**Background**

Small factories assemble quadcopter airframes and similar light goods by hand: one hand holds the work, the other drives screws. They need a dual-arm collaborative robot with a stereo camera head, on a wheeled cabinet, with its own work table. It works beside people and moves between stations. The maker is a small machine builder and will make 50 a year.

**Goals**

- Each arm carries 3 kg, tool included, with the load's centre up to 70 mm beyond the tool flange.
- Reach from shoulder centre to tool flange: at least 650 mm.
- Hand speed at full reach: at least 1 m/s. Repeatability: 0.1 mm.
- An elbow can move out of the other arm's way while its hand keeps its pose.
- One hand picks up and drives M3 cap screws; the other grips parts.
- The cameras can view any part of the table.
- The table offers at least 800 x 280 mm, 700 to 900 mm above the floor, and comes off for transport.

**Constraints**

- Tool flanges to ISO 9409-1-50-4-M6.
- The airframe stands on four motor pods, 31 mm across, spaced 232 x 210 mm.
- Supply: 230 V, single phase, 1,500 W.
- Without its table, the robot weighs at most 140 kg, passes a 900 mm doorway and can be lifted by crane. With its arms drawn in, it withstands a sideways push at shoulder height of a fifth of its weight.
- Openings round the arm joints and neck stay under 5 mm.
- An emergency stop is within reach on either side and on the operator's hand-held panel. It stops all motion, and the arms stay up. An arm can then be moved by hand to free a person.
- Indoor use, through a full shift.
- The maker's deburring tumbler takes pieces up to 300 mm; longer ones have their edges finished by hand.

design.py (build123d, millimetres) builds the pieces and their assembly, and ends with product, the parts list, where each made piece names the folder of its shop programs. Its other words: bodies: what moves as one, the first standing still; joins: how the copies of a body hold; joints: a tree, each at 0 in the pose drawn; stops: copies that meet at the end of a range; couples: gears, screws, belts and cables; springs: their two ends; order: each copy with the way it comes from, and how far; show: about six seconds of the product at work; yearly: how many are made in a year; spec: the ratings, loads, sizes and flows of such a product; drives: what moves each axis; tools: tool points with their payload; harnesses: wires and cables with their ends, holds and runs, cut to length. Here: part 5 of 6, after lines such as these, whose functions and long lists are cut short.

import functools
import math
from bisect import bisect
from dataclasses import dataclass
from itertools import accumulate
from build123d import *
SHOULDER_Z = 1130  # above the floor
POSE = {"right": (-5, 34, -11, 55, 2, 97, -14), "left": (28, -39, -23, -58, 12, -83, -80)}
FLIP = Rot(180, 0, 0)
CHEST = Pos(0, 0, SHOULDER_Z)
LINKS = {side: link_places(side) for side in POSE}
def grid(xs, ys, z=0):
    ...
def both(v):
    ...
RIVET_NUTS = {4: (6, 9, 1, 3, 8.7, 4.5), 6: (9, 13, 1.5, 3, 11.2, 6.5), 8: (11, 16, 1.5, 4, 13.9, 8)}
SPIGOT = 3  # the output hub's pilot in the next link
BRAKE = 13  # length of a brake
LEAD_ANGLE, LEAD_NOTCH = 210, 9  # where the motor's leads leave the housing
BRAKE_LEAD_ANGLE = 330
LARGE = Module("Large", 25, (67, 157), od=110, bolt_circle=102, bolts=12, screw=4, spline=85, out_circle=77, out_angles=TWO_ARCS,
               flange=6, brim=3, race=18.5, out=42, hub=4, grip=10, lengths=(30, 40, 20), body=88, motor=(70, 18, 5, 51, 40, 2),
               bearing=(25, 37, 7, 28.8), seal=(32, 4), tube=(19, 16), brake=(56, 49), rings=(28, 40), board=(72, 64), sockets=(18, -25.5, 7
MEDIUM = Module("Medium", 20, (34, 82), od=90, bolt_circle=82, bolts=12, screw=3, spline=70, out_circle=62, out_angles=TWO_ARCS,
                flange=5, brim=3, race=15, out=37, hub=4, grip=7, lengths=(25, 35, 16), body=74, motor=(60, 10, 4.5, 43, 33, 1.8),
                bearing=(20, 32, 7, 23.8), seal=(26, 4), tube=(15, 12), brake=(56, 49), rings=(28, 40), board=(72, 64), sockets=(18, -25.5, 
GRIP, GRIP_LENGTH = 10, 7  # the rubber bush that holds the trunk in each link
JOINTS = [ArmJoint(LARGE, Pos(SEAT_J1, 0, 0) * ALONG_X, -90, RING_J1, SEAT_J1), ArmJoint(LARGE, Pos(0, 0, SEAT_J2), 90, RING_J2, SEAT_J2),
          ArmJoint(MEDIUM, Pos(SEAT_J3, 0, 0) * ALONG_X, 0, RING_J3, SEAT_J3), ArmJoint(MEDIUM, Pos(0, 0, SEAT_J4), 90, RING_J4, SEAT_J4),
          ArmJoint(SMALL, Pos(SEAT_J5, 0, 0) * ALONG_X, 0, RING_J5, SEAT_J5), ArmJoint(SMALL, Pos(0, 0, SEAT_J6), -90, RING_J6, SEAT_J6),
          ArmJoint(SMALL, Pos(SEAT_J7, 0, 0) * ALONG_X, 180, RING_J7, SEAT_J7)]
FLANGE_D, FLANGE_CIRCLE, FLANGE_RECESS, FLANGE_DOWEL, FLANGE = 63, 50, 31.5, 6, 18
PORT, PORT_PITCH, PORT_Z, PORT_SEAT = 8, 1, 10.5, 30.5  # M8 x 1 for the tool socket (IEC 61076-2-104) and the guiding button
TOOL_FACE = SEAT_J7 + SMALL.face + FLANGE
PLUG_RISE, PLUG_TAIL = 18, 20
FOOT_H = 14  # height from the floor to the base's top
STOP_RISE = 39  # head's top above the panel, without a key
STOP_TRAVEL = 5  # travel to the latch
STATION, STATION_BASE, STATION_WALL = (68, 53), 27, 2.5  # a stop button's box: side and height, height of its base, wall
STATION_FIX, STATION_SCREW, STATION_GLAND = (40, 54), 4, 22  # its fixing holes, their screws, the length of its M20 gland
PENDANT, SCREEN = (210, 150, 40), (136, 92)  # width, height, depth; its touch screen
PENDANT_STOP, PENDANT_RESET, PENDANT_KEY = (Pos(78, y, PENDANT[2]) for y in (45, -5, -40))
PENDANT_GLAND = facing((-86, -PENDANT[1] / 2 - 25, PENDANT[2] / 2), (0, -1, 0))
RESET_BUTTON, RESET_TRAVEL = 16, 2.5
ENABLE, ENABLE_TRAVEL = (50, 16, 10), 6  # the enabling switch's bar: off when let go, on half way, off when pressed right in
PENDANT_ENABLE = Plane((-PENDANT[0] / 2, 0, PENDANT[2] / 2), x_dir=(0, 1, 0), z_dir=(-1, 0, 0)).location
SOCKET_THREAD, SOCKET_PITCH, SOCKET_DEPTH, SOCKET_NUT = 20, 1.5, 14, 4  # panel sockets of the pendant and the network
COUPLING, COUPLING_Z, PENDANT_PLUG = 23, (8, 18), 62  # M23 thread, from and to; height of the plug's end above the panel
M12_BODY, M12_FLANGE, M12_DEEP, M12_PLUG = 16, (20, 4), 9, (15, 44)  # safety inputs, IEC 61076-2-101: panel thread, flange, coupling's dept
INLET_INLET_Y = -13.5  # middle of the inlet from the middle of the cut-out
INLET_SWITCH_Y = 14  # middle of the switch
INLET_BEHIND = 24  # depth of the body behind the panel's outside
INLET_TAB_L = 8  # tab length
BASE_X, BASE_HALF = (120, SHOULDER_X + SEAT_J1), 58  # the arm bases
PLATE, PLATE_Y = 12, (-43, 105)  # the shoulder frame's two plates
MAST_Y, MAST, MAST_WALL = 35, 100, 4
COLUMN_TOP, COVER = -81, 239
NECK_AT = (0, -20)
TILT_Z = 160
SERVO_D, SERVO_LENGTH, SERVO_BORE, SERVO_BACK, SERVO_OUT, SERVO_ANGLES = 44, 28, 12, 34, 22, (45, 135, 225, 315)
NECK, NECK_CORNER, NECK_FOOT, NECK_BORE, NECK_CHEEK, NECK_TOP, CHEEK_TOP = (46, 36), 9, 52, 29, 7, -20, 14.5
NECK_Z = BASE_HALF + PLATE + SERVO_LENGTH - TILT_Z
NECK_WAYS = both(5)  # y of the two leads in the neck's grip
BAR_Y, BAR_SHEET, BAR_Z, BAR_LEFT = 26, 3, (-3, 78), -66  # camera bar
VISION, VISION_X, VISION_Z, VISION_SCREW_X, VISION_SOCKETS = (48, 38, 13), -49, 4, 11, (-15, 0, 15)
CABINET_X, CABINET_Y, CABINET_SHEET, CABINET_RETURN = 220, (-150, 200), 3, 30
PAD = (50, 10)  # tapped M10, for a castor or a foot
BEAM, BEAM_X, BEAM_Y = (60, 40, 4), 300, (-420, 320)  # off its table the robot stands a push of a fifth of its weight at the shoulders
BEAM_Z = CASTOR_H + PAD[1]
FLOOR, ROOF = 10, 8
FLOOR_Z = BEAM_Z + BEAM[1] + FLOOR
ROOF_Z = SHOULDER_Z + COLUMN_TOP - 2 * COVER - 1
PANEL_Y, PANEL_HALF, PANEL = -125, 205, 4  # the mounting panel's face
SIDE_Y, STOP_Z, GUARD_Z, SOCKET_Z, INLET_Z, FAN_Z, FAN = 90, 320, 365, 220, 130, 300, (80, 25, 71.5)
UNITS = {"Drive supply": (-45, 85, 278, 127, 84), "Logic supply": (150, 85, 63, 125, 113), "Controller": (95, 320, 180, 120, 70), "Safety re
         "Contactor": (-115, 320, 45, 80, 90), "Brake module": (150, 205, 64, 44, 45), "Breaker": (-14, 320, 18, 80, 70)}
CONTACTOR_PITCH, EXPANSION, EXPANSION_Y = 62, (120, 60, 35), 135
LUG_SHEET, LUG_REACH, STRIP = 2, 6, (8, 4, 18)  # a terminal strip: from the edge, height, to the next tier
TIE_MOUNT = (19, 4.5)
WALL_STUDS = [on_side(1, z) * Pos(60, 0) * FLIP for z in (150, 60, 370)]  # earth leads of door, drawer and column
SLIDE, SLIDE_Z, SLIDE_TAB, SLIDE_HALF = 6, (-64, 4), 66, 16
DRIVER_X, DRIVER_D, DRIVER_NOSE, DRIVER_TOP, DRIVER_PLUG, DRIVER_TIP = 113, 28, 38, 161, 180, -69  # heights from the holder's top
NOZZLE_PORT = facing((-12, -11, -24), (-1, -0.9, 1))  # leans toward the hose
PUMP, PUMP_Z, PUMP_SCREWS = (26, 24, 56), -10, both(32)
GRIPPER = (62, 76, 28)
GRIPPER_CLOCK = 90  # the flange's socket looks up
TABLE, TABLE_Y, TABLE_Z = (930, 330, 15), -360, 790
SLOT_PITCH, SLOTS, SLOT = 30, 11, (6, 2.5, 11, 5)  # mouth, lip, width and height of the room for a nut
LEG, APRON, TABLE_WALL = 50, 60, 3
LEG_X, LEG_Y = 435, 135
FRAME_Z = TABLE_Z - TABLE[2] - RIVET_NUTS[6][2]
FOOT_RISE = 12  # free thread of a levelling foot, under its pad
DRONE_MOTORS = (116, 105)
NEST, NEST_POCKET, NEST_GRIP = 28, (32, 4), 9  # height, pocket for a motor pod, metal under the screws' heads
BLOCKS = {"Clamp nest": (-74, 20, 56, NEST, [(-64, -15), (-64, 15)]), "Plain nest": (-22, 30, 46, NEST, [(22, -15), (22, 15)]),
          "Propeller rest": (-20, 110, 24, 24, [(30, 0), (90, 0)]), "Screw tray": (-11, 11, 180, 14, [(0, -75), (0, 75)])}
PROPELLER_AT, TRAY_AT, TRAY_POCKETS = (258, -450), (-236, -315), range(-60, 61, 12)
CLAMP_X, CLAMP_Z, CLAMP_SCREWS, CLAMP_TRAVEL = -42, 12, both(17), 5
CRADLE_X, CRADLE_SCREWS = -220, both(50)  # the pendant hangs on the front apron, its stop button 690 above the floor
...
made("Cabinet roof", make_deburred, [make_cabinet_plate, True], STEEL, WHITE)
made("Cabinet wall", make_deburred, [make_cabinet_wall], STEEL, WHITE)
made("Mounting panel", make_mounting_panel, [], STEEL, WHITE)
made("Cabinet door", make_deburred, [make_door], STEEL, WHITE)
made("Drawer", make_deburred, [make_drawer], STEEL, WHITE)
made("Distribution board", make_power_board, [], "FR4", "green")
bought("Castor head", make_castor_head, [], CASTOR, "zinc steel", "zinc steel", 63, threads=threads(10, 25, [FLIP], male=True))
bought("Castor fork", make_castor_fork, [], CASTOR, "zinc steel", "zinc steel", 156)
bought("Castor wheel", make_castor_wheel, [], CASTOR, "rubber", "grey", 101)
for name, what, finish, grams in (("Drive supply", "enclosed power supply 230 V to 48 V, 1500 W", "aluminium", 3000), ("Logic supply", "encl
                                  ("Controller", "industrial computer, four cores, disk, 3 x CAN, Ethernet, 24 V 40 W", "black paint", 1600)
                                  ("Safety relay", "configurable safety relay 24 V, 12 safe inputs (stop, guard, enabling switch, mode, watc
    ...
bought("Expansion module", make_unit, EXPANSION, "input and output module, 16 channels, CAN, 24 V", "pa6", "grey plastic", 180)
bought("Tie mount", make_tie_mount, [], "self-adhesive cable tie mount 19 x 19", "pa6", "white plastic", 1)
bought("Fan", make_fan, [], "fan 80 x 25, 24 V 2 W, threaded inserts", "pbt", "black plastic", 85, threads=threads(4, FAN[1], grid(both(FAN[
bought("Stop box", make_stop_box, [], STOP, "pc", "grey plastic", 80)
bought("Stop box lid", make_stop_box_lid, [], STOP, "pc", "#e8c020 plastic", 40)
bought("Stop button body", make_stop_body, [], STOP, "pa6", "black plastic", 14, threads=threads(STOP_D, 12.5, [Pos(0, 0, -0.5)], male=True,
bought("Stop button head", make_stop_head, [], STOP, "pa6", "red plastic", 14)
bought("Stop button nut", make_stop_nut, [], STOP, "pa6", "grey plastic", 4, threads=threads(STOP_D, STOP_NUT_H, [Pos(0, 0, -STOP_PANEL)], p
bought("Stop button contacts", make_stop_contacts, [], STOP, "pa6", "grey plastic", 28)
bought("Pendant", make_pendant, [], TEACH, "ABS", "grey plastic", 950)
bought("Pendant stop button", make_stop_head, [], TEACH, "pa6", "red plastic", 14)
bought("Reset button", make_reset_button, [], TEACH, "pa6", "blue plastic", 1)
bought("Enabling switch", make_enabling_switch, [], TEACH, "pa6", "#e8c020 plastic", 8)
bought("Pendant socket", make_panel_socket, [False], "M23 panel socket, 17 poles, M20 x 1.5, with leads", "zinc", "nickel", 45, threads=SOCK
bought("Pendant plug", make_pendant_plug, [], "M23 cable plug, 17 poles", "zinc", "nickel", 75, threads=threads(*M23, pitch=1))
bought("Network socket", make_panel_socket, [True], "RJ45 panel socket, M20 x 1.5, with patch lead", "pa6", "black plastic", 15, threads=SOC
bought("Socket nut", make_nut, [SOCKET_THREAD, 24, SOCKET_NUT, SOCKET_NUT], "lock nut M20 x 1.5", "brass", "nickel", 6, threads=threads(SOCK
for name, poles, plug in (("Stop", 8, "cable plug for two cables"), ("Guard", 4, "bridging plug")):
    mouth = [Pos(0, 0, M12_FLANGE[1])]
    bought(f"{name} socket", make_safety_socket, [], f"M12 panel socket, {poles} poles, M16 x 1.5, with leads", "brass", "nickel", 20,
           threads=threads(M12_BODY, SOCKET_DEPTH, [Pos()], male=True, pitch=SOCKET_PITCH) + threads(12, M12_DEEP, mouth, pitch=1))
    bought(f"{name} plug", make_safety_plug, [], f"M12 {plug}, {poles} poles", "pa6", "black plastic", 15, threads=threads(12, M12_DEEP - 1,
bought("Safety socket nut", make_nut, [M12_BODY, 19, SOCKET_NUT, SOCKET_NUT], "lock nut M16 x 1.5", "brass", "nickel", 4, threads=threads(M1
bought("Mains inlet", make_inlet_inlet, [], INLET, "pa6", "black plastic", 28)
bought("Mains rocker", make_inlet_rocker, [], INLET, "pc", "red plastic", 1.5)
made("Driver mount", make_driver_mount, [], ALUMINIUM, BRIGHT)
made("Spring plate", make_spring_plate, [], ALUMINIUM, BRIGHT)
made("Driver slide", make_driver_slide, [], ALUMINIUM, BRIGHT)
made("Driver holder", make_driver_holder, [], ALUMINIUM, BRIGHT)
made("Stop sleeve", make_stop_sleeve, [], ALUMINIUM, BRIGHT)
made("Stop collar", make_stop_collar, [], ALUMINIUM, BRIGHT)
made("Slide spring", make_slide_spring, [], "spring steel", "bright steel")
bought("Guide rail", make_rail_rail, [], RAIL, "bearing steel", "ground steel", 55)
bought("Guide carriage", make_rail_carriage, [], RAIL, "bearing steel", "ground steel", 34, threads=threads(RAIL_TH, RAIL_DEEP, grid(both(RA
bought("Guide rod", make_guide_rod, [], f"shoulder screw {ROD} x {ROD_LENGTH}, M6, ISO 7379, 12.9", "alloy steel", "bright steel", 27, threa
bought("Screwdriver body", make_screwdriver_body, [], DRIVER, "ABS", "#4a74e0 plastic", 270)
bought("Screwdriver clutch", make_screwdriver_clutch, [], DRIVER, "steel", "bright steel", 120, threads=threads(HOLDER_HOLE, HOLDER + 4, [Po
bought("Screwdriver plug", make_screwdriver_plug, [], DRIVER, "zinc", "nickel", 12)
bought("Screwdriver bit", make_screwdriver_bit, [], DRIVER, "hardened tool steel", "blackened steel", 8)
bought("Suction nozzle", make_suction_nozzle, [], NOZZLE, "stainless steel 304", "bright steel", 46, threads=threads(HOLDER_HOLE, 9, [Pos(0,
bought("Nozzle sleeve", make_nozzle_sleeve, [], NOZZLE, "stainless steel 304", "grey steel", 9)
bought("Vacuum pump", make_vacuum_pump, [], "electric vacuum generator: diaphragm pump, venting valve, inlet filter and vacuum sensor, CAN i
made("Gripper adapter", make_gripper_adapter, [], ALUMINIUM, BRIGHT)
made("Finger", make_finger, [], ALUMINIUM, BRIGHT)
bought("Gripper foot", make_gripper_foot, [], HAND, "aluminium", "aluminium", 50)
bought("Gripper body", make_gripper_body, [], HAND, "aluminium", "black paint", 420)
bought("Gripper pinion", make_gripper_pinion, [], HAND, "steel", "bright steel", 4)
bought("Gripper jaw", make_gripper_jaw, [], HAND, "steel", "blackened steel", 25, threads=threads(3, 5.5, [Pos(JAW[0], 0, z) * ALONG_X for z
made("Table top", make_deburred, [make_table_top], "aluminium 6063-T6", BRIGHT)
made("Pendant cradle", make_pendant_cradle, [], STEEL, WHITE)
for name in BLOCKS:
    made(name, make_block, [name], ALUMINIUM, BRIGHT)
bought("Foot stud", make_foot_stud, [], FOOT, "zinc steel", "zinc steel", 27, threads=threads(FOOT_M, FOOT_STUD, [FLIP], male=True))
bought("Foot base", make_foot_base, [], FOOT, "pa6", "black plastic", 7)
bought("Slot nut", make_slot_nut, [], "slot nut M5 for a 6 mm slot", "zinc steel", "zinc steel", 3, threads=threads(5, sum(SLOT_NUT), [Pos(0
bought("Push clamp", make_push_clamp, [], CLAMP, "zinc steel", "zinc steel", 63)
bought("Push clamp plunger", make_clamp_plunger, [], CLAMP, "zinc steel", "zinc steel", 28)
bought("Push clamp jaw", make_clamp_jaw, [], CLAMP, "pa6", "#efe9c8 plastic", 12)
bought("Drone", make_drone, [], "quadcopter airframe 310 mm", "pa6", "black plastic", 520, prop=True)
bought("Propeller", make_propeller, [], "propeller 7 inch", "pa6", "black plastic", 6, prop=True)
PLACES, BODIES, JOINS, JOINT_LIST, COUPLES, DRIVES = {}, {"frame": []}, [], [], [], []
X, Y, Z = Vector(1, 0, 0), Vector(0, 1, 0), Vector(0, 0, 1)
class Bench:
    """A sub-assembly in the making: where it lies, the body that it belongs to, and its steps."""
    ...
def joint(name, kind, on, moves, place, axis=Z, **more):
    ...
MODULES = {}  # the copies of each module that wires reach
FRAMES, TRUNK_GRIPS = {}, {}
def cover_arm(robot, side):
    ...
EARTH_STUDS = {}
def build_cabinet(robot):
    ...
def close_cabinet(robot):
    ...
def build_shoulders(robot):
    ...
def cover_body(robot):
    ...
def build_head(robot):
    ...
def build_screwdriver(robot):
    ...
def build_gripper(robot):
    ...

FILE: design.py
def build_table(robot):
    table = robot.at(Pos(0, TABLE_Y, 0)).aside()
    legs, aprons, stations = {}, [], []
    for x in both(LEG_X):  # MIG fillet welds, in a jig
        for y in both(LEG_Y):
            legs[x, y] = table.copy("Table leg", Pos(x, y, (FRAME_Z + FOOT_H + FOOT_RISE + PAD[1]) / 2) * Rot(0, 90, 0))
    table.put([legs[-LEG_X, -LEG_Y]])
    ring = [(-LEG_X, -LEG_Y), (LEG_X, -LEG_Y), (LEG_X, LEG_Y), (-LEG_X, LEG_Y)]
    for k, (a, b) in enumerate(zip(ring, ring[1:] + ring[:1])):
        name, place = "Short apron" if k % 2 else "Long apron", Pos((a[0] + b[0]) / 2, (a[1] + b[1]) / 2, FRAME_Z - APRON / 2) * Rot(0, 0, (0, 90, 180, 90)[k])
        if k < 2:
            stations.append(table.place * place * Pos(STATION_ALONG[name], -LEG / 2, -STATION_FIX[1] / 2) * Rot(90, 0, 0))
        aprons.append(([place * Pos(x, 0, APRON / 2) for x, _ in TUBES[name][4]], table.fit(name, place, travel=80, weld=[legs[a], legs[b]])))
        if k < 3:
            table.put([legs[b]], Vector(*b) - Vector(*a))
    rail_z = BEAM_Z + BEAM[1] + RIVET_NUTS[8][2]
    table.fit("Docking rail", Pos(0, LEG_Y, rail_z + LEG / 2), Y, weld=[legs[corner] for corner in ring[2:]])
    for (x, y), leg in legs.items():
        table.fit("Foot pad", Pos(x, y, FOOT_H + FOOT_RISE + PAD[1]), -Z, weld=leg)
    for places, apron in aprons:
        table.anchor("Rivet nut M6", places, apron, "stake")
    for n, (x, y) in enumerate(legs, 1):
        foot = table.at(Pos(x, y, FOOT_H)).aside()
        foot.put([foot.copy("Foot stud"), foot.copy("Foot base")])
        foot.fit(nut("ISO4035 M10"), Pos(0, 0, FOOT_RISE) * FLIP)
        table.mount(f"foot {n}", foot, -Z, 60)
    table.at(Pos(0, 0, TABLE_Z)).fit("Table top")
    table.at(Pos(0, 0, TABLE_Z)).fasten(screw("ISO10642", 6, 30), table_screws())
    docks = lambda z: grid(both(BEAM_X), [TABLE_Y + LEG_Y], z)
    for n, place in enumerate(docks(BEAM_Z + BEAM[1]), 1):
        robot.anchor("Rivet nut M8", [place], f"Base beam-{n}", "stake")
    robot.mount("table", table, -Y, 300)
    robot.fasten("Washer M8", docks(rail_z + TABLE_WALL), 70)
    robot.fasten(screw("ISO4762", 8, 20), docks(rail_z + TABLE_WALL + 1.6), 70)
    cradle, pendant = robot.at(CRADLE_PLACE), robot.at(PENDANT_PLACE)
    cradle.anchor("Rivet nut M4", [p * Pos(0, 0, -CRADLE_SHEET - RIVET_NUTS[4][2]) for p in cradle_screws()], aprons[0][1], "stake")
    holder = cradle.fit("Pendant cradle", way=X)
    cradle.fasten(screw("ISO7380", 4, 12), cradle_screws())
    pendant.put([pendant.copy("Pendant"), pendant.copy("Pendant stop button", PENDANT_STOP, "pendant stop"), pendant.copy("Reset button", PENDANT_RESET, "reset button"),
                 pendant.copy("Enabling switch", PENDANT_ENABLE, "enabling switch")], [(CRADLE[3] + 1) * Y, 60 * Z])
    JOINS.append(["Pendant-1", holder, "rests"])
    joint("pendant stop", "slide", "frame", "pendant stop", pendant.place * PENDANT_STOP * Pos(0, 0, STOP_RISE), -Z, range=[0, STOP_TRAVEL])
    joint("reset button", "slide", "frame", "reset button", pendant.place * PENDANT_RESET, -Z, range=[0, RESET_TRAVEL])
    joint("enabling switch", "slide", "frame", "enabling switch", pendant.place * PENDANT_ENABLE, -Z, range=[0, ENABLE_TRAVEL])
    for n, place in enumerate(stations, 1):
        box, name = robot.at(place), f"stop button {n}"
        box.fit("Stop box")
        box.fasten(screw("ISO4762", STATION_SCREW, 8), grid(both(STATION_FIX[0] / 2), [STATION_FIX[1] / 2], STATION_WALL))
        stop = box.at(Pos(0, 0, STATION[1]))
        box.put([box.copy("Stop box lid"), *(stop.copy("Stop button " + part) for part in ("body", "nut", "contacts")), stop.copy("Stop button head", body=name)])
        joint(name, "slide", "frame", name, stop.place * Pos(0, 0, STOP_RISE), -Z, range=[0, STOP_TRAVEL])
    for name, (x, along) in TABLE_TIES.items():
        TIES[name] = robot.fit("Tie mount", Plane((x, TABLE_Y + LEG_Y, FRAME_Z - APRON), x_dir=along, z_dir=-Z).location, -Z, glue=aprons[2][1])
    for name in ("Pendant", "Guard", "Stop"):
        robot.fasten(f"{name} plug", PLACES[f"{name} socket"])
    top = robot.at(Pos(0, 0, TABLE_Z))
    nests = [("Clamp nest" if x < 0 else "Plain nest", (x, TABLE_Y + y)) for x in both(DRONE_MOTORS[0]) for y in both(DRONE_MOTORS[1])]
    blocks = []
    for name, at in nests + [("Propeller rest", PROPELLER_AT), ("Screw tray", TRAY_AT)]:
        block = top.at(Pos(*at))
        for hole in BLOCKS[name][4]:
            block.fit("Slot nut", Pos(*hole, -SLOT[1]), math.copysign(1, at[0]) * X, TABLE[0] / 2)
        blocks.append(block.fit(name))
        block.fasten(screw("ISO4762", 5, 16), [Pos(*hole, NEST_GRIP) for hole in BLOCKS[name][4]])
    drone = top.at(Pos(0, TABLE_Y, NEST - NEST_POCKET[1]))
    drone.fit("Drone", rests=blocks[:4])
    for n, (_, at) in enumerate(nests[:2], 1):
        clamp, name = top.at(Pos(*at, NEST)), f"clamp {n}"
        parts = [clamp.copy("Push clamp"), clamp.copy("Push clamp plunger", body=name), clamp.copy("Push clamp jaw", body=name)]
        clamp.put(parts, -X, 30)
        joint(name, "slide", "frame", name, clamp.place * Pos(CLAMP_X, 0, CLAMP_Z), -X, range=[0, CLAMP_TRAVEL], holds_by=parts[:2])  # its own screw feeds the plunger
        clamp.fasten(screw("ISO7380", 4, 10), grid([CLAMP_X], CLAMP_SCREWS, 4))
    drone.fit("Propeller", Pos(*DRONE_MOTORS, MOTOR_TOP) * Rot(0, 0, -30), rests="Drone-1")
    top.fit("Propeller", Pos(*PROPELLER_AT, BLOCKS["Propeller rest"][3] - 4), rests=blocks[4])


# tie mounts for the wiring: the copy that each is stuck on, point, the cable's direction, the face's normal
SUPPLY_TOP = {name: FLOOR_Z + UNITS[name][1] + UNITS[name][3] / 2 for name in ("Drive supply", "Logic supply")}
TIE_MOUNTS = {**{f"{name} roof": ("Cabinet roof-1", (x, -15, ROOF_Z - ROOF), Y, -Z) for name, x in (("head", 0), ("vision", 21))},
              **{f"{name} chest": ("Top shoulder plate-1", (*at, SHOULDER_Z + BASE_HALF), Y, -Z) for name, at in (("head", (24, 14)), ("tilt", (0, 9)), ("vision", (-24, 14)))},
              "drawer": ("Cabinet floor-1", (10, 40, FLOOR_Z), Y, Z), "mains": ("Cabinet floor-1", (-120, 50, FLOOR_Z), -Y, Z), "logic mains": ("Cabinet floor-1", (80, 30, FLOOR_Z), X, Z),
              "brake module": ("Logic supply-1", (135, -35, SUPPLY_TOP["Logic supply"]), X, Z),
              "reset": ("Contactor-1", (UNITS["Contactor"][0], PANEL_Y + UNITS["Contactor"][4], FLOOR_Z + 303), X, Y),
              "logic rail": ("Drive supply-1", (80, -55, SUPPLY_TOP["Drive supply"]), -Y, Z), "fan": ("Cabinet wall-1", (CABINET_X - CABINET_SHEET, -10, FLOOR_Z + 250), Y, -X),
              **{f"{side} roof": ("Cabinet roof-1", (sign * 50, MAST_Y, ROOF_Z - ROOF), -sign * X, -Z) for side, sign in zip(POSE, (-1, 1))},
              **{f"{side} chest": ("Lower shoulder plate-1", (sign * 52, 65, SHOULDER_Z - BASE_HALF), sign * X, Z) for side, sign in zip(POSE, (-1, 1))}}
TABLE_TIES = {"stops": (-340, -Y), "table middle": (20, X), "left stop": (340, X - Y)}  # under the back apron: x, the cable's direction
TIES = {}
COVER_FEET = {"Pedestal": ROOF_Z + 0.5, "Column": ROOF_Z + COVER + 1}
HEAD_PLACE = CHEST * Pos(*NECK_AT, TILT_Z)

CRADLE_PLACE = Plane((CRADLE_X, TABLE_Y - LEG_Y - LEG / 2 - RIVET_NUTS[4][2], FRAME_Z - APRON / 2), x_dir=-Y, z_dir=-X).location
PENDANT_PLACE = CRADLE_PLACE * Pos(CRADLE_SHEET, PENDANT[1] / 2 - CRADLE[2]) * Rot(0, 90, 0)
RIGHT_TOOL = LINKS["right"][7] * Pos(TOOL_FACE, 0, 0)
LEFT_TOOL = LINKS["left"][7] * Pos(TOOL_FACE, 0, 0) * Rot(GRIPPER_CLOCK, 0, 0)
DRIVER_PLACE = Pos(DRIVER_X, 0, SLIDE_Z[0])
TOOL_PLUGS = {side: LINKS[side][7] * Plane((TOOL_FACE - FLANGE + PORT_Z, -PORT_SEAT, 0), x_dir=tail, z_dir=-Y).location for side, tail in (("right", (0.5, 0, -1)), ("left", (1, 0, -0.6)))}

ROBOT = Bench()
build_cabinet(ROBOT)
build_shoulders(ROBOT)
cover_body(ROBOT)
build_head(ROBOT)
for side in POSE:
    cover_arm(ROBOT, side)
close_cabinet(ROBOT)
build_screwdriver(ROBOT)
build_gripper(ROBOT)
for side, place in TOOL_PLUGS.items():
    ROBOT.at(place, f"{side} flange").fit("Tool plug", travel=20)
build_table(ROBOT)


# Rails: 230 V, 7 A from the fused and switched inlet to both supplies. Inlet, supplies, door, drawer and column each have an earth lead on a stud of its own.
#   48 V, 10 A (22 A at most, held by the controller) from the drive supply through a 16 A breaker and two contactors in series to the distribution board;
#   6.3 A time-lag fuses in holders to each arm (4.2 A lasting) and the brake module. Each joint's board fuses its brake, and the elbow's boards fuse the thinner trunk behind them.
#   24 V, 10 A from the logic supply; fused outlets for controller, safety relay, pendant, fan and drawer.
#   24 V for all that moves (both tools, both neck servos) goes through the second poles of both contactors, and then through its fuses.
# Arms: one trunk of 48 V, tool 24 V, their returns, a twisted CAN pair and the key line runs from board to board through the hollow shafts.
#   It is gripped in each board's opening and again in the driven link; between the two its five fine-stranded wires and the pair lie loose, and take the twist one by one.
#   Each joint's board drives its own motor (J3) and brake (J4: lifted at 24 V for 0.2 s, then held at 10 V by pulses), and carries the read head of both encoder rings.
#   Its thermistor makes it cut the speed from 70 C and stop at 80 C; it also stops and brakes when the bus is silent for 10 ms.
#   The last board feeds the tool socket and reads the guiding button, each through a plug pair in the flange's recess.
# Head: 24 V and the third CAN bus go to both neck servos. The controller feeds the vision unit, which feeds both cameras and reports by single-pair Ethernet.
#   Both leads are held on each side of each joint: under the top plate, in the neck and in the camera bar.
# Tools: 24 V and CAN from each flange socket to the gripper, or through the vacuum generator to the screwdriver. Each has its own driver; the generator sucks, vents and reports its vacuum over the bus.
# Stop: both channels of the safety relay run through the pendant's button and the table's two in series. It drops both contactors: all 18 drives are dead, and all brakes close.
#   It does so too when either channel of the guard socket opens (a scanner or a gate, in place of the bridging plug), when the key stands at teach and the enabling switch isn't held half way,
#   or when the controller's two watchdog pulses end: on a fault of its own or of a bus, or when the two encoders and the current of a joint show too much speed or force.
#   The relay tells the controller, and starts again only by the pendant's reset button, in series with the mirror contacts of both contactors.
# Freeing an arm without drive power: the pendant's key switch puts 24 V on the key line, which reaches the boards' logic and brakes but not their bridges.
#   While its guiding button is held, an arm lifts its brakes and shorts its windings, so that it gives way slowly.
HARNESSES = []
TRUNK = ((1, "+48V", "red"), (2, "GND", "black"), (3, "+24V", "orange"), (4, "GND", "blue"), (7, "KEY_24V", "violet"))  # pin, net, colour
CAN_PAIR = ((5, "H", "yellow"), (6, "L", "green"))
TRUNK_LOADS = ((18, 4.2), (20, 3.5), (20, 2.8), (22, 2.2), (24, 1.6), (24, 1.2), (24, 0.6))  # wire gauge and lasting amps at 48 V into each joint
# from each joint's grommet to the next board, in the driven link: free length and (x, z) on the way to the link's grip, then the same from there on
TRUNK_WAYS = ((145, [(-76, -2)], 65, [(-60, -46)]), (225, [(10, 68), (50, 68), (86, 69)], 26, []),
              (150, [(-90, 0), (-68, -1)], 55, [(-53, -41)]), (215, [(10, 63), (50, 62), (95, 62)], 36, []),
              (155, [(-86, 1), (-69, 20)], 160, [(-55, 57), (-30, 62), (-9, 62)]))
PIGTAIL = 15  # free, from a board's inner plug to its grommet
LEADS = {"Large": (20, 5, 48, 25), "Medium": (22, 3, 50, 25), "Small": (24, 1.5, 44, 22)}  # motor gauge and amps, free length of motor and brake leads
ETHERNET = (("ETH_PLUS", "AWG26 white silicone", 0.02), ("ETH_MINUS", "AWG26 blue silicone", 0.02))
POWER, WIRED = "Distribution board-1", TIES["left chest"]  # the body is wired once its last tie mount is in


def socket(board, ref, **more):
    return {"board": board, "ref": ref, **more}


def end_on(copy, by, place, at, out=Z, row=X, **more):
    return {"on": copy, "by": by, "at": point(place, *at), "out": direction(place, *out), "row": direction(place, *row), **more}


def place_of(copy):
    name, n = copy.rsplit("-", 1)
    return PLACES[name][int(n) - 1]


def terminals(copy, edge, x=0, by="ferrule", pitch=5, tier=0):
    """On the upper (1) or the lower (-1) terminal strip of a unit in the cabinet."""
    height, depth = UNITS.get(copy[:-2], EXPANSION)[-2:]
    return end_on(copy, by, place_of(copy), (x, edge * (height / 2 - STRIP[0] - tier * STRIP[2]), depth + STRIP[1]), **({"pitch": pitch} if by == "ferrule" else {}))


def tie(name, bundle):
    copy = TIES[name]
    return {"tie": copy, "at": point(place_of(copy), 0, 0, TIE_MOUNT[1] + bundle / 2), "along": direction(place_of(copy), *X)}


def inside(*points):
    return [[x, y, FLOOR_Z + z] for x, y, z in points]


def harness(name, after, ends, runs, wires=(), **more):
    HARNESSES.append({"name": name, "after": after, "ends": ends, "runs": runs, **({"wires": wires} if wires else {}), **more})


def pin_to_pin(*wires, ends="ab", first=(1, 1)):
    return [[net, f"{ends[0]}.{first[0] + n}", f"{ends[1]}.{first[1] + n}", size, amps] for n, (net, size, amps) in enumerate(wires)]


def pair(net, size, amps):
    return (net, size + " red", amps), ("GND", size + " black", amps)


def bus(name):
    return (name + "H", "AWG26 yellow silicone", 0.05), (name + "L", "AWG26 green silicone", 0.05)


def twisted(*via):
    return {"via": list(via), "cover": "twisted"}


def trunk_wires(k, *sources):
    loads = [TRUNK_LOADS[k]] * 2 + [(24, 2)] * 2 + [(26, 0.7)]
    return [[source + net, f"a.{pin}", f"b.{pin}", f"AWG{gauge} {colour} PTFE flex", amps] for source, (pin, net, colour), (gauge, amps) in zip(sources + ("",) * len(TRUNK), TRUNK, loads)]


def can_pair(source=""):
    """The bus in a trunk: two fine-stranded wires with a lay of 12 and no jacket, so that they bear the joints' twist."""
    cores = [[f"{source}{line}>" * bool(source) + f"CAN{line}", str(pin), str(pin), colour, 0.05] for pin, line, colour in CAN_PAIR]
    return [{"kind": "2xAWG28 PTFE flex twisted pair, torsion-rated for robots", "d": 1.5, "from": "a", "to": "b", "cores": cores}]


def gripped(copy, z, way):
    return {"by": copy, "at": point(place_of(copy), 0, 0, z), "along": direction(place_of(copy), 0, 0, way)}


def wire_arm(side, n):
    units, sign = [MODULES[f"{side} J{k + 1}"] for k in range(7)], 2 * n - 3
    mouths = [point(unit["place"], 0, 0, j.module.face) for unit, j in zip(units, JOINTS)]
    rated = [{"amps": 8.5} if j.module is LARGE else {} for j in JOINTS]  # Micro-Fit contacts for AWG18 and AWG20
    for k, (unit, j) in enumerate(zip(units, JOINTS)):
        m, (gauge, amps, motor_length, brake_length) = j.module, LEADS[j.module.name]
        motor, brake = (unit["place"] * Rot(0, 0, angle) for angle in (LEAD_ANGLE, BRAKE_LEAD_ANGLE))
        harness(f"{side} J{k + 1} motor", f"@{side} J{k + 1} board", {"a": end_on(unit["stator"], "lead", motor, (m.motor[3] / 2 + 4.3, 0, m.floor + 2), -Z, Y, pitch=2), "b": socket(unit["board"], "J3", fitted_in_place=True)},
                [["a", motor_length, point(motor, m.lead_radius + 0.5, 0, m.board_z), "b"]],
                pin_to_pin(*[(phase, f"AWG{gauge} {colour} silicone", amps) for phase, colour in zip("UVW", ("red", "white", "black"))]))
        harness(f"{side} J{k + 1} brake", f"@{side} J{k + 1} board", {"a": end_on(unit["brake"], "lead", brake, (m.lead_radius, 0, m.back - BRAKE + 2.5), -Z, Y, pitch=1.3), "b": socket(unit["board"], "J4")},
                [["a", brake_length, point(brake, m.lead_radius, 0, m.board_z), "b"]], pin_to_pin(("BRAKE_FEED", "AWG28 red silicone", 0.12), ("BRAKE", "AWG28 blue silicone", 0.12)))
    harness(f"{side} arm feed", WIRED, {"a": socket(POWER, f"J{n + 2}", keyed="by its length and a coloured housing", **rated[0]), "b": socket(units[0]["board"], "J1", **rated[0])},
            [twisted("a", 275 + 20 * sign, *inside((-34 + 14 * sign, -35, 235), (sign * 62, 0, 330)), "roof", 590, [sign * 20, MAST_Y, ROOF_Z + 20], point(CHEST, sign * 15, 55, -70), "chest", 105,
                     point(CHEST, sign * 84, 68, -20), point(CHEST, sign * 82, 48, 0), "b")],
            trunk_wires(0, f"{side.upper()}_48V>", "", f"{side.upper()}_24V>"), cables=can_pair(f"CAN{n}"), holds={"roof": tie(f"{side} roof", 5.5), "chest": tie(f"{side} chest", 5.5)})
    for k in range(6):
        led = lambda way: [point(LINKS[side][k + 1], x, 0, z) for x, z in way]
        ends = {"a": socket(units[k]["board"], "J1" if k == 5 else "J2", fitted_in_place=k < 5, keyed="by a coloured housing", **rated[k]), "b": socket(units[k + 1]["board"], "J2" if k == 4 else "J1", fitted_in_place=k == 4, **rated[k + 1])}
        if k == 5:  # between the two boards of the hand, which stand still to each other
            runs, holds = [twisted("a", 38, *led([(29, -30), (38, -35), (44, -29)]), "b")], {}
        else:
            free, way_in, rest, way_out = TRUNK_WAYS[k]
            runs = [["a", PIGTAIL, "board", free, mouths[k], *led(way_in), "link", rest, *led(way_out), *[mouths[5], "hand", PIGTAIL] * (k == 4), "b"]]
            holds = {"board": gripped(units[k]["grommet"], 0, -1), "link": gripped(TRUNK_GRIPS[side, k], -GRIP_LENGTH / 2, 1 if k == 4 else -1), **({"hand": gripped(units[5]["grommet"], 0, 1)} if k == 4 else {})}
        harness(f"{side} trunk {k + 1}", FRAMES[side, 7], ends, runs, trunk_wires(k + 1, "ONWARD_48V>" * (JOINTS[k].module is MEDIUM)), cables=can_pair(), holds=holds)
    flange, tool, button = place_of(FRAMES[side, 7]), f"Tool socket-{n}", f"Guiding button-{n}"
    poles = {str(pin): point(place_of(tool), x, y, -9) for pin, (x, y) in enumerate(((-1.1, -1.1), (-1.1, 1.1), (1.1, -1.1), (1.1, 1.1)), 1)}
    inline = lambda by, y, out, **more: end_on(units[6]["hub"], by, flange, (0, y, SPIGOT + 3.5), out, Y, **more)  # a plug pair in the flange's recess
    lines = [(pin, net, f"AWG24 {colour} PTFE flex", 2) for pin, net, colour in TRUNK[2:4]] + [(pin, f"CAN{line}", f"AWG26 {colour} PTFE flex twisted pair", 0.05) for pin, line, colour in CAN_PAIR]
    to_tool = lambda from_board: [[net, f"a.{pin if from_board else pole}", f"b.{pole}", size, amps] for (pin, net, size, amps), pole in zip(lines, (1, 3, 2, 4))]
    harness(f"{side} guiding button", button, {"a": inline("PicoBlade 2", 10, X, mates=f"{side} flange.c"), "b": end_on(button, "lead", place_of(button), (0, 0, -9), -Z, pitch=2.2)},
            [["a", 25, "b"]], pin_to_pin(("GUIDE", "AWG28 white PTFE flex", 0.01), ("GND", "AWG28 black PTFE flex", 0.01)))
    harness(f"{side} tool socket", button, {"a": inline("JST PHD 2x2", -9.8, -X, mates=f"{side} flange.b", fitted_in_place=True), "b": end_on(tool, "lead", place_of(tool), (0, 0, -9), -Z, pins=poles)},
            [twisted("a", 25, "b")], to_tool(False))
    harness(f"{side} flange", f"Cable grip-{n}", {"a": socket(units[6]["board"], "J2", fitted_in_place=True), "b": inline("JST PHD 2x2", -9.8, X), "c": inline("PicoBlade 2", 10, -X)},
            [twisted("a", PIGTAIL, "board", 88, "hub"), twisted("hub", 28, point(flange, 4, -2, 13), point(flange, 11, -5, 10), "b"), ["hub", 26, point(flange, -4, 2, 13), point(flange, -11, 5, 10), "c"]],
            [*to_tool(True), ["GUIDE", "a.8", "c.1", "AWG28 white PTFE flex", 0.01], ["GND", "a.2", "c.2", "AWG28 black PTFE flex", 0.01]],
            holds={"board": gripped(units[6]["grommet"], 0, -1), "hub": gripped(f"Cable grip-{n}", SPIGOT + 1.5, 1)})


def wire_cabinet():
    last, inlet = WIRED, place_of("Mains inlet-1")
    tabs = lambda y, pitch: end_on("Mains inlet-1", "spade 4.8", inlet, (0, y, -INLET_BEHIND - INLET_TAB_L), -Z, pitch=pitch)
    live = ("L", "1.5 mm2 brown 600 V", 7), ("N", "1.5 mm2 blue 600 V", 7)
    earth = ("PE", "1.5 mm2 green-yellow 600 V", 0)
    harness("Mains switch", last, {"a": tabs(INLET_INLET_Y - 2, 14), "b": tabs(INLET_SWITCH_Y - 3.5, 8)}, [["a", 90, point(inlet, -16, -3, -72), "b"]], pin_to_pin(*live))
    harness("Mains", last, {"a": tabs(INLET_SWITCH_Y + 3.5, 8), "b": terminals("Drive supply-1", -1, 70, pitch=8)},
            [["a", 200, *inside((-135, 92, 130), (-120, 85, 40)), "tie", 90, "b"]], pin_to_pin(*live), holds={"tie": tie("mains", 6.5)})
    harness("Logic supply mains", last, {"a": terminals("Drive supply-1", -1, -60, pitch=8), "b": terminals("Logic supply-1", -1, pitch=8)},
            [["a", 110, "tie", 95, "b"]], pin_to_pin(*live), holds={"tie": tie("logic mains", 6.5)})
    ring = lambda stud, sheet, out=-X, size=4: end_on(stud, f"ring M{size}", place_of(stud), (0, 0, sheet), out, Z)
    mains = (("logic supply", terminals("Logic supply-1", -1, -16), -Y, 170, [(200, 55, 50)]), ("inlet", tabs(INLET_INLET_Y + 2, 8), -Y, 125, [(-160, 125, 118)]),
             ("drive supply", terminals("Drive supply-1", 1, 110), Y, 110, [(-185, 15, 138)]))
    for stud, (name, end, out, length, way) in zip(EARTH_STUDS["Cabinet wall-1"][len(WALL_STUDS):], mains):
        harness(f"Earth of the {name}", last, {"a": ring(*stud, out), "b": end}, [["a", length, *inside(*way), "b"]], pin_to_pin(earth))
    pole = lambda n, k: terminals(f"Contactor-{n}", -1, (-14, -4.5, 5, 14)[k])  # 48 V in and out, 24 V in and out
    harness("Drive rail", last, {"a": terminals("Drive supply-1", 1, 30, pitch=10), "b": socket(POWER, "J1"), "c": terminals("Breaker-1", 1), "d": pole(1, 1)},
            [["a", 155, *inside((-92, 5, 168)), "b"], ["a", 325, *inside((-50, 30, 200), (-14, 30, 320)), "c"], ["d", 175, *inside((-114, 5, 240)), "b"]],
            [["+48V", "a.1", "c.1", "2.5 mm2 red", 10], ["+48V", "d.1", "b.2", "2.5 mm2 red", 10], ["GND", "a.2", "b.1", "2.5 mm2 black", 10]])
    harness("Breaker link", last, {"a": terminals("Breaker-1", -1), "b": pole(2, 0)}, [["a", 75, *inside((-26, -6, 288)), "b"]], pin_to_pin(("+48V", "2.5 mm2 red", 10)))
    harness("Contactor link", last, {"a": pole(2, 1), "b": pole(1, 0)}, [["a", 95, *inside((-75, 2, 298)), "b"]], pin_to_pin(("+48V", "2.5 mm2 red", 10)))
    harness("Tool rail link", last, {"a": pole(2, 3), "b": pole(1, 2)}, [["a", 110, *inside((-94, 14, 292)), "b"]], pin_to_pin(("LINK_24V", "1.5 mm2 orange", 5)))
    harness("Tool rail", last, {"a": socket(POWER, "J11"), "b": pole(2, 2), "c": pole(1, 3)}, [["a", 165, *inside((-62, -5, 245)), "b"], ["a", 170, *inside((-124, -12, 252)), "c"]],
            [["+24V", "a.1", "b.1", "1.5 mm2 orange", 5], ["SWITCHED_24V", "c.1", "a.2", "1.5 mm2 orange", 5]])
    harness("Logic rail", last, {"a": terminals("Logic supply-1", 1, pitch=8), "b": socket(POWER, "J2")},
            [["a", 150, *inside((115, 25, 150)), "tie", 50, "b"]], pin_to_pin(*pair("+24V", "1.5 mm2", 10)), holds={"tie": tie("logic rail", 6)})
    harness("Brake module", last, {"a": socket(POWER, "J8", keyed="by its length and a coloured housing"), "b": terminals("Brake module-1", -1)},
            [["a", 180, *inside((30, -35, 185)), "tie", 95, *inside((172, -40, 178)), "b"]], pin_to_pin(*pair("DUMP_48V", "AWG18", 2)), holds={"tie": tie("brake module", 5)})
    leads = lambda y, x=0, on="Pendant socket-1": end_on(on, "lead", place_of(on), (x, y, -SOCKET_DEPTH), -Z, pitch=2)
    harness("Stop circuit supply", last, {"a": socket(POWER, "J6"), "b": terminals("Safety relay-1", -1, -4.5, pitch=4), "c": leads(-6)},
            [["a", 180, *inside((-130, -40, 222), (-160, 15, 250)), "b"], ["a", 240, *inside((-135, -20, 208), (-150, 75, 210)), "c"]],
            pin_to_pin(*pair("STOP_24V", "AWG22", 0.8)) + pin_to_pin(*pair("PENDANT_24V", "AWG22", 1.4), ("KEY_24V", "AWG22 violet", 1), ends="ac", first=(3, 1)))
    harness("Pendant data", last, {"a": leads(-2), "b": terminals("Controller-1", -1, 10, "JST GH 2")}, [twisted("a", 390, *inside((-100, 90, 220), (70, 30, 262)), "b")], pin_to_pin(*ETHERNET))
    harness("Network", last, {"a": end_on("Network socket-1", "mould", place_of("Network socket-1"), (0, 0, -SOCKET_DEPTH), -Z), "b": terminals("Controller-1", -1, -45, "RJ45")},
            [["a", 175, *inside((150, 65, 240)), "b"]], cables=[{"kind": "Cat6 patch cable", "d": 5, "from": "a", "to": "b"}])
    harness("Contactor coils", last, {"a": terminals("Safety relay-1", 1, -6.5, pitch=3.5), "b": terminals("Contactor-1", 1, 8), "c": terminals("Contactor-2", 1, 8)},
            [["a", 105, *inside((-144, 22, 356)), "b"], ["a", 180, *inside((-114, 40, 372)), "c"]],
            pin_to_pin(*pair("COIL_1", "AWG22", 0.3)) + pin_to_pin(*pair("COIL_2", "AWG22", 0.3), ends="ac", first=(3, 1)))
    channels = lambda stage: [(f"STOP_{n}_{stage}", f"AWG22 {colour}", 0.05) for n, colour in ((1, "yellow"), (2, "white"))]
    harness("Stop chain out", last, {"a": terminals("Safety relay-1", -1, 4.5, pitch=4), "b": leads(6, 2.5)}, [["a", 135, *inside((-172, 50, 262)), "b"]], pin_to_pin(*channels("OUT")))
    stops = functools.partial(leads, on="Stop socket-1")
    harness("Stop chain link", last, {"a": leads(6, -2.5), "b": stops(-4)}, [["a", 135, *inside((-175, 95, 270)), "b"]], pin_to_pin(*channels("LINK")))
    harness("Stop chain bridge", last, {"a": stops(0, -4), "b": stops(0, 4)}, [["a", 45, *inside((-188, SIDE_Y, STOP_Z)), "b"]], pin_to_pin(*channels("BRIDGE")))
    harness("Stop chain back", last, {"a": terminals("Safety relay-1", 1, 12, pitch=4, tier=1), "b": stops(4)}, [["a", 130, *inside((-178, 65, STOP_Z + 15)), "b"]], pin_to_pin(*channels("BACK")))
    harness("Guard", last, {"a": terminals("Safety relay-1", 1, 10, pitch=4), "b": leads(0, on="Guard socket-1")}, [["a", 125, *inside((-178, 65, GUARD_Z)), "b"]],
            pin_to_pin(*[(f"GUARD_{n}_{stage}", f"AWG22 {colour}", 0.05) for n, colour in ((1, "brown"), (2, "blue")) for stage in ("OUT", "BACK")]))
    harness("Enabling switch", last, {"a": terminals("Safety relay-1", -1, 12, pitch=4, tier=1), "b": leads(2, 5.5)}, [["a", 160, *inside((-190, 45, 280), (-182, 78, 235)), "b"]],
            pin_to_pin(*[(net, "AWG22 pink", 0.05) for net in ("ENABLE_1", "ENABLE_2", "TEACH")]))
    harness("Reset loop", last, {"a": terminals("Safety relay-1", -1, 14, pitch=4), "b": leads(2), "c": terminals("Contactor-1", 1, -10), "d": terminals("Contactor-2", 1, -10)},
            [["a", 120, *inside((-170, 18, 292)), "tie"], ["b", 225, *inside((-150, 70, SOCKET_Z + 10), (-150, -15, 295)), "tie"], ["tie", 90, *inside((-98, -2, 332)), "c"], ["tie", 120, *inside((-60, 0, 330)), "d"]],
            [[net, start, end, "AWG22 violet", 0.05] for net, start, end in (("RESET_OUT", "a.1", "b.1"), ("MIRROR_1", "b.2", "c.1"), ("MIRROR_2", "c.2", "d.1"), ("RESET_BACK", "d.2", "a.2"))],
            holds={"tie": tie("reset", 3.8)})
    over = inside((-135, 12, 384), (-60, -25, 384), (15, -20, 378))
    harness("Stop signal", last, {"a": terminals("Safety relay-1", 1, -16, pitch=3), "b": terminals("Controller-1", 1, 66, pitch=4), "c": terminals("Safety relay-1", 1, -14, pitch=4, tier=1)},
            [["a", 245, *over, "b"], ["c", 285, *inside((-156, 25, 365)), *over, "b"]],
            pin_to_pin(("STOPPED", "AWG22 grey", 0.02), ("GND", "AWG22 black", 0.02)) + pin_to_pin(*[(f"WATCHDOG_{n}", "AWG22 orange", 0.02) for n in (1, 2)], ends="bc", first=(3, 1)))
    # earth leads: to what, its ring, the way that the wire leaves it, free length, points on the way
    bonds = (("door", "Cabinet door-1", 4, -Y, 240, [(195, 110, 150), (150, 130, 150), (125, 185, 135)]), ("drawer", "Drawer-1", 4, X, 240, [(195, 110, 60), (170, 70, 45), (160, 88, 12)]),
             ("column", "Mast-1", 8, X, 170, [(195, 108, 378), (130, 92, 396)]))
    for (name, metal, size, out, length, way), stud in zip(bonds, EARTH_STUDS["Cabinet wall-1"]):
        ends = {"a": ring(*stud), "b": ring(*EARTH_STUDS[metal][0], out, size)}
        harness(f"Earth of the {name}", last if name == "column" else "@" + name, ends, [["a", length, *inside(*way), "b"]], pin_to_pin(earth))
    harness("Controller", last, {"a": socket(POWER, "J7"), "b": terminals("Controller-1", -1, 45, "Micro-Fit 2x4")}, [twisted("a", 140, *inside((43, -15, 240)), "b")],
            pin_to_pin(*pair("PC_24V", "AWG20", 2), *bus("CAN1"), *bus("CAN2"), *bus("CAN3")))
    harness("Fan", last, {"a": socket(POWER, "J9"), "b": end_on("Fan-1", "lead", place_of("Fan-1"), (-FAN[0] / 2, -30, -FAN[1] / 2), -X, Y, pitch=1.5)},
            [["a", 195, *inside((95, -50, 230), (190, -45, 245)), "tie", 70, "b"]], pin_to_pin(*pair("FAN_24V", "AWG26", 0.1)), holds={"tie": tie("fan", 2)})
    harness("Drawer", "@drawer", {"a": socket(POWER, "J10", keyed="by a coloured housing"), "b": terminals("Expansion module-1", -1, 0, "pluggable 3.81 4")},
            [twisted("a", 290, *inside((32, -10, 175), (-10, 5, 60)), "tie", 240, *inside((-20, 70, 90), (0, 100, 115)), "b")], pin_to_pin(*pair("IO_24V", "AWG22", 1), *bus("CAN3")), holds={"tie": tie("drawer", 4)})


def wire_head():
    last, head = "@stereo camera", lambda *xyz: point(HEAD_PLACE, *xyz)
    servo = lambda n: end_on(f"Neck servo case-{n}", "JST PHD 2x4", place_of(f"Neck servo case-{n}"), (0, SERVO_D / 2 + 2, 10), Y)
    vision = lambda x, by: end_on("Vision unit-1", by, place_of("Vision unit-1"), (x, VISION[2] / 2, VISION[1] / 2 + 1))
    mast = lambda y: [[0, y, ROOF_Z + 20], point(CHEST, 0, y, -70)]
    neck = lambda y: [head(0, y, NECK_Z - SERVO_LENGTH - PLATE - 3), head(0, y, NECK_Z)]
    chest = lambda name: {**tie(f"{name} chest", 4), "after": WIRED}
    grips = [{"by": "Neck grip-1", "at": head(0, y, NECK_TOP - GRIP_LENGTH / 2), "along": list(Z)} for y in NECK_WAYS]
    supply = (*pair("HEAD_24V", "AWG24 silicone", 1.3), *bus("CAN3"))
    harness("Head", last, {"a": socket(POWER, "J5"), "b": {**servo(1), "after": WIRED}, "c": {**servo(2), "fitted_in_place": True}},
            [twisted("a", 245, *inside((4, -35, 232), (-8, -40, 350)), "roof", 685, *mast(15), point(CHEST, 24, -5, 35), "chest", 100, point(CHEST, 10, 48, 66), "b"),
             twisted("b", 70, point(CHEST, -2, 34, 66), "plate", 108, *neck(-2.5), "neck", 76, head(6, -2, -3), head(NECK[0] / 2, 0, 0), "bar", 105, head(70, -18, 3), head(56, -38, 6), "c")],
            pin_to_pin(*supply) + pin_to_pin(*supply, ends="bc", first=(5, 1)),
            holds={"roof": tie("head roof", 4), "chest": chest("head"), "plate": chest("tilt"), "neck": grips[0], "bar": gripped("Bar grommet-2", BAR_SHEET / 2, -1)})
    harness("Vision data", last, {"a": terminals("Controller-1", 1, 45, "JST GH 4"), "b": {**vision(VISION_SOCKETS[1], "JST GH 4"), "keyed": "by its length and a coloured housing", "fitted_in_place": True}},
            [twisted("a", 60, "roof", 690, [14, MAST_Y, ROOF_Z - 4], point(CHEST, -4, MAST_Y, -70), point(CHEST, -24, 38, 35), "chest", 119, *neck(2.5), "neck", 98, head(-4, 0, 25), "bar", 85,
                     head(-16, 44, 46), head(-44, 42, 40), "b")],
            pin_to_pin(*ETHERNET, *pair("VISION_24V", "AWG26 silicone", 0.35)),
            holds={"roof": tie("vision roof", 4), "chest": chest("vision"), "neck": grips[1], "bar": gripped("Bar grommet-1", BAR_SHEET / 2, -1)})
    for n, x, length, way in ((1, VISION_SOCKETS[0], 65, [(-44, 40, 52)]), (2, VISION_SOCKETS[2], 105, [(20, 40, 48), (-18, 37, 38)])):
        harness(f"Camera {n}", last, {"a": end_on(f"Camera-{n}", "JST GH 4", place_of(f"Camera-{n}"), (0, 0, 0), Y), "b": vision(x, "JST GH 4")}, [twisted("a", length, *(head(*p) for p in way), "b")],
                pin_to_pin(*[(net, f"AWG28 {colour} silicone", 0.3) for net, colour in (("+5V", "red"), ("USB_DM", "white"), ("USB_DP", "green"), ("GND", "black"))]))


def wire_tools():
    plugs = [{**end_on(f"Tool socket-{n}", "M8 4", place, (PLUG_TAIL, 0, PLUG_RISE), X, Y), "drawn": f"Tool plug-{n}"} for n, place in enumerate(TOOL_PLUGS.values(), 1)]
    cores = [[net, str(pin), str(pin), colour, amps] for pin, (net, colour, amps) in enumerate((("+24V", "brown", 2), ("CANH", "white", 0.05), ("GND", "blue", 2), ("CANL", "black", 0.05)), 1)]
    cable = [{"kind": "4x0.25 black twisted-pair cable", "d": 3.8, "from": "a", "to": "b", "cores": cores}]
    right, left = (lambda *points, place=place: [point(place, *p) for p in points] for place in (RIGHT_TOOL, LEFT_TOOL))
    pump = lambda by, x, y: end_on("Vacuum pump-1", by, place_of("Vacuum pump-1"), (x, y, PUMP[2] / 2))
    ends = {"a": plugs[0], "b": pump("mould", 3, 18), "nozzle": end_on("Suction nozzle-1", "fitting", RIGHT_TOOL * DRIVER_PLACE * NOZZLE_PORT, (0, 0, 0)), "suction": pump("fitting", 13, 18)}
    harness("Screwdriver lines", "Tool plug-1", ends,
            [["a", 235, *right((28, -48, -48), (54, -38, -22), (20, -34, 8), (-14, -28, 36)), "tie"], ["tie", 80, *right((-6, 34, 50)), "b"],
             ["nozzle", 218, *right((72, -38, -50), (36, -48, -6), (4, -40, 38)), "tie"], ["tie", 85, *right((2, 36, 52)), "suction"]],
            cables=[*cable, {"kind": "blue PU hose 4x2", "d": 4, "from": "nozzle", "to": "suction"}], holds={"tie": tie("screwdriver", 7)})
    harness("Screwdriver cable", "Tool plug-1", {"a": pump("mould", 1, 10), "b": end_on("Screwdriver plug-1", "mould", RIGHT_TOOL * DRIVER_PLACE, (0, 0, DRIVER_PLUG))},
            [["a", 240, *right((26, 26, 96), (78, 8, 160)), "b"]], cables=cable)
    harness("Gripper cable", "Tool plug-2", {"a": plugs[1], "b": end_on("Gripper body-1", "mould", LEFT_TOOL, (46, 0, GRIPPER[2] / 2))},
            [["a", 215, *left((52, -30, 66), (88, -14, 86), (78, 12, 78), (52, 4, 45)), "b"]], cables=cable)


def wire_pendant():
    nets = ("PENDANT_24V", "GND", "KEY_24V", "STOP_1_OUT", "STOP_1_LINK", "STOP_2_OUT", "STOP_2_LINK", "RESET_OUT", "MIRROR_1", "TEACH", "ENABLE_1", "ENABLE_2", "ETH_PLUS", "ETH_MINUS")
    colours = ("red", "black", "violet", "yellow", "orange", "white", "grey", "pink", "brown", "grey-pink", "red-blue", "white-green", "green", "blue")
    cores = [[net, str(pin), str(pin), colour, 1.4 if pin < 4 else 0.05] for pin, (net, colour) in enumerate(zip(nets, colours), 1)]
    ends = {"a": {**end_on("Pendant socket-1", "M23 17", place_of("Pendant plug-1"), (0, 0, PENDANT_PLUG)), "drawn": "Pendant plug-1"}, "b": end_on("Pendant-1", "mould", PENDANT_PLACE * PENDANT_GLAND, (0, 0, 0))}
    harness("Pendant cable", "Pendant plug-1", ends, [["a", 1850, [-430, 70, 250], [-510, -80, 20], [-530, -380, 10], [-480, -590, 40], [-340, -580, 280], "b"]],
            cables=[{"kind": "14x0.25 black twisted-pair cable", "d": 7.9, "from": "a", "to": "b", "cores": cores}])


def wire_stops():
    gland = lambda n: end_on(f"Stop box-{n}", "mould", place_of(f"Stop box-{n}"), (0, -STATION[0] / 2 - STATION_GLAND, STATION_BASE / 2), -Y)
    ends = {"a": {**end_on("Stop socket-1", "M12 8", place_of("Stop plug-1"), (0, 0, M12_PLUG[1])), "drawn": "Stop plug-1"}, "b": gland(1), "c": gland(2)}
    cables = []
    for end, first, stages in (("b", 1, ("LINK", "BRIDGE")), ("c", 5, ("BRIDGE", "BACK"))):
        nets = [f"STOP_{n}_{stage}" for stage in stages for n in (1, 2)]
        cores = [[net, str(first + k), str(1 + k), colour, 0.05] for k, (net, colour) in enumerate(zip(nets, ("brown", "white", "blue", "black")))]
        cables.append({"kind": "4x0.25 black cable", "d": 4.8, "from": "a", "to": end, "cores": cores})
    harness("Table stops", "Stop plug-1", ends,
            [["a", 520, [-335, 50, 480], [-340, -130, 660], "stops"], ["stops", 400, [-360, -400, 640], [-375, -505, 610], "b"], ["stops", 430, [-280, -280, 700], "middle", 330, "end", 270, [400, -285, 660], [450, -320, 612], "c"]],
            cables=cables, holds={"stops": tie("stops", 8), "middle": tie("table middle", 5), "end": tie("left stop", 5)})


for n, side in enumerate(POSE, 1):
    wire_arm(side, n)
wire_cabinet()
wire_head()
wire_tools()
wire_pendant()
wire_stops()


def arm(side, *angles):
    return {f"{side} J{k}": angle for k, angle in enumerate(angles or [0] * 7, 1)}


OVER_TRAY, AT_TRAY = arm("right", -8.6, 2.7, 10, 9.4, -7.6, 6.1, -0.6), arm("right", -16.8, 4.1, 8, 5.7, -8.7, 3.1, -10.6)
OVER_WORK, AT_WORK = arm("right", 15, 33.2, -30, 8.7, 24, -4.6, -13.6), arm("right", 9.8, 33.5, -31, 7.5, 23.2, -6.3, -18.3)
PRESSING, DRAWN_BACK = arm("right", 9.1, 33.5, -31, 7.3, 23, -6.6, -18.8), arm("left", 12, 40, -12, -45, -16, 19, -1)
OVER_HUB, AT_HUB = arm("left", 27.7, 3, -25, -46.7, 18.2, 9, -15.7), arm("left", 31.8, 0.9, -23.9, -43, 20.9, 7.4, -10.5)
SHOW = [{"move": {**OVER_TRAY, **OVER_HUB, "head pan": -35, "head tilt": 30}, "seconds": 1.1},
        {"move": {**AT_TRAY, **AT_HUB}, "seconds": 0.6},
        {"move": {**OVER_TRAY, "jaw 1": 2.9}, "seconds": 0.5},
        {"move": {**OVER_WORK, "head pan": -8}, "seconds": 0.9},
        {"move": AT_WORK, "seconds": 0.4},
        {"move": {**PRESSING, "nozzle sleeve": 2.5, "driver slide": 3.5, "bit": 1440}, "seconds": 0.8},
        {"move": {**AT_WORK, "nozzle sleeve": 0, "driver slide": 0, "jaw 1": 0}, "seconds": 0.3},
        {"move": {**OVER_WORK, **OVER_HUB}, "seconds": 0.4},
        {"move": {**arm("right"), **DRAWN_BACK, "head pan": 25}, "seconds": 1},
        {"move": {**arm("left"), "head pan": 0, "head tilt": 0}, "seconds": 0.9}]

def copies(name):
    piece = MAKERS[name]()
    return [place * piece for place in PLACES[name]]


if __name__ == "__main__":
    assembly = Compound(children=[
        *copies("Large housing"),  # Large housing
        *copies("Large bearing shield"),  # Large bearing shield
        *copies("Large motor shaft"),  # Large motor shaft
        *copies("Large output hub"),  # Large output hub
        *copies("Large cable tube"),  # Large cable tube
        *copies("Large flexspline"),  # Large flexspline
        *copies("Large crossed roller ring"),  # Large crossed roller ring
        *copies("Large circular spline"),  # Large circular spline
        *copies("Large wave generator"),  # Large wave generator
        *copies("Large stator"),  # Large stator
        *copies("Large rotor"),  # Large rotor
        *copies("Large brake"),  # Large brake
        *copies("Large brake disc"),  # Large brake disc
        *copies("Large bearing inner ring"),  # Large bearing inner ring
        *copies("Large bearing outer ring"),  # Large bearing outer ring
        *copies("Large wave washer"),  # Large wave washer
        *copies("Large felt washer"),  # Large felt washer
        *copies("Large shaft seal"),  # Large shaft seal
        *copies("Large motor encoder ring"),  # Large motor encoder ring
        *copies("Large output encoder ring"),  # Large output encoder ring
        *copies("Large tube bush"),  # Large tube bush
        *copies("Medium housing"),  # Medium housing
        *copies("Medium bearing shield"),  # Medium bearing shield
        *copies("Medium motor shaft"),  # Medium motor shaft
        *copies("Medium output hub"),  # Medium output hub
        *copies("Medium cable tube"),  # Medium cable tube
        *copies("Medium flexspline"),  # Medium flexspline
        *copies("Medium crossed roller ring"),  # Medium crossed roller ring
        *copies("Medium circular spline"),  # Medium circular spline
        *copies("Medium wave generator"),  # Medium wave generator
        *copies("Medium stator"),  # Medium stator
        *copies("Medium rotor"),  # Medium rotor
        *copies("Medium brake"),  # Medium brake
        *copies("Medium brake disc"),  # Medium brake disc
        *copies("Medium bearing inner ring"),  # Medium bearing inner ring
        *copies("Medium bearing outer ring"),  # Medium bearing outer ring
        *copies("Medium wave washer"),  # Medium wave washer
        *copies("Medium felt washer"),  # Medium felt washer
        *copies("Medium shaft seal"),  # Medium shaft seal
        *copies("Medium motor encoder ring"),  # Medium motor encoder ring
        *copies("Medium output encoder ring"),  # Medium output encoder ring
        *copies("Medium tube bush"),  # Medium tube bush
        *copies("Small housing"),  # Small housing
        *copies("Small bearing shield"),  # Small bearing shield
        *copies("Small motor shaft"),  # Small motor shaft
        *copies("Small output hub"),  # Small output hub
        *copies("Small cable tube"),  # Small cable tube
        *copies("Small flexspline"),  # Small flexspline
        *copies("Small crossed roller ring"),  # Small crossed roller ring
        *copies("Small circular spline"),  # Small circular spline
        *copies("Small wave generator"),  # Small wave generator
        *copies("Small stator"),  # Small stator
        *copies("Small rotor"),  # Small rotor
        *copies("Small brake"),  # Small brake
        *copies("Small brake disc"),  # Small brake disc
        *copies("Small bearing inner ring"),  # Small bearing inner ring
        *copies("Small bearing outer ring"),  # Small bearing outer ring
        *copies("Small wave washer"),  # Small wave washer
        *copies("Small felt washer"),  # Small felt washer
        *copies("Small shaft seal"),  # Small shaft seal
        *copies("Small motor encoder ring"),  # Small motor encoder ring
        *copies("Small output encoder ring"),  # Small output encoder ring
        *copies("Small tube bush"),  # Small tube bush
        *copies("Encoder read head"),  # Encoder read head
        *copies("Board grommet"),  # Board grommet
        *copies("Trunk grip"),  # Trunk grip
        *copies("Shoulder drive board"),  # Shoulder drive board
        *copies("Elbow drive board"),  # Elbow drive board
        *copies("Wrist drive board"),  # Wrist drive board
        *copies("Rivet nut M4"),  # Rivet nut M4
        *copies("Rivet nut M6"),  # Rivet nut M6
        *copies("Rivet nut M8"),  # Rivet nut M8
        *copies("Insert"),  # Insert
        *copies("Clinch stud"),  # Clinch stud
        *copies("Washer M8"),  # Washer M8
        *copies("Standoff M2.5"),  # Standoff M2.5
        *copies("Standoff M3"),  # Standoff M3
        *copies("Shoulder frame"),  # Shoulder frame
        *copies("Shoulder shell A"),  # Shoulder shell A
        *copies("Shoulder shell B"),  # Shoulder shell B
        *copies("Upper arm frame"),  # Upper arm frame
        *copies("Upper arm shell A"),  # Upper arm shell A
        *copies("Upper arm shell B"),  # Upper arm shell B
        *copies("Elbow frame"),  # Elbow frame
        *copies("Elbow shell A"),  # Elbow shell A
        *copies("Elbow shell B"),  # Elbow shell B
        *copies("Forearm frame"),  # Forearm frame
        *copies("Forearm shell A"),  # Forearm shell A
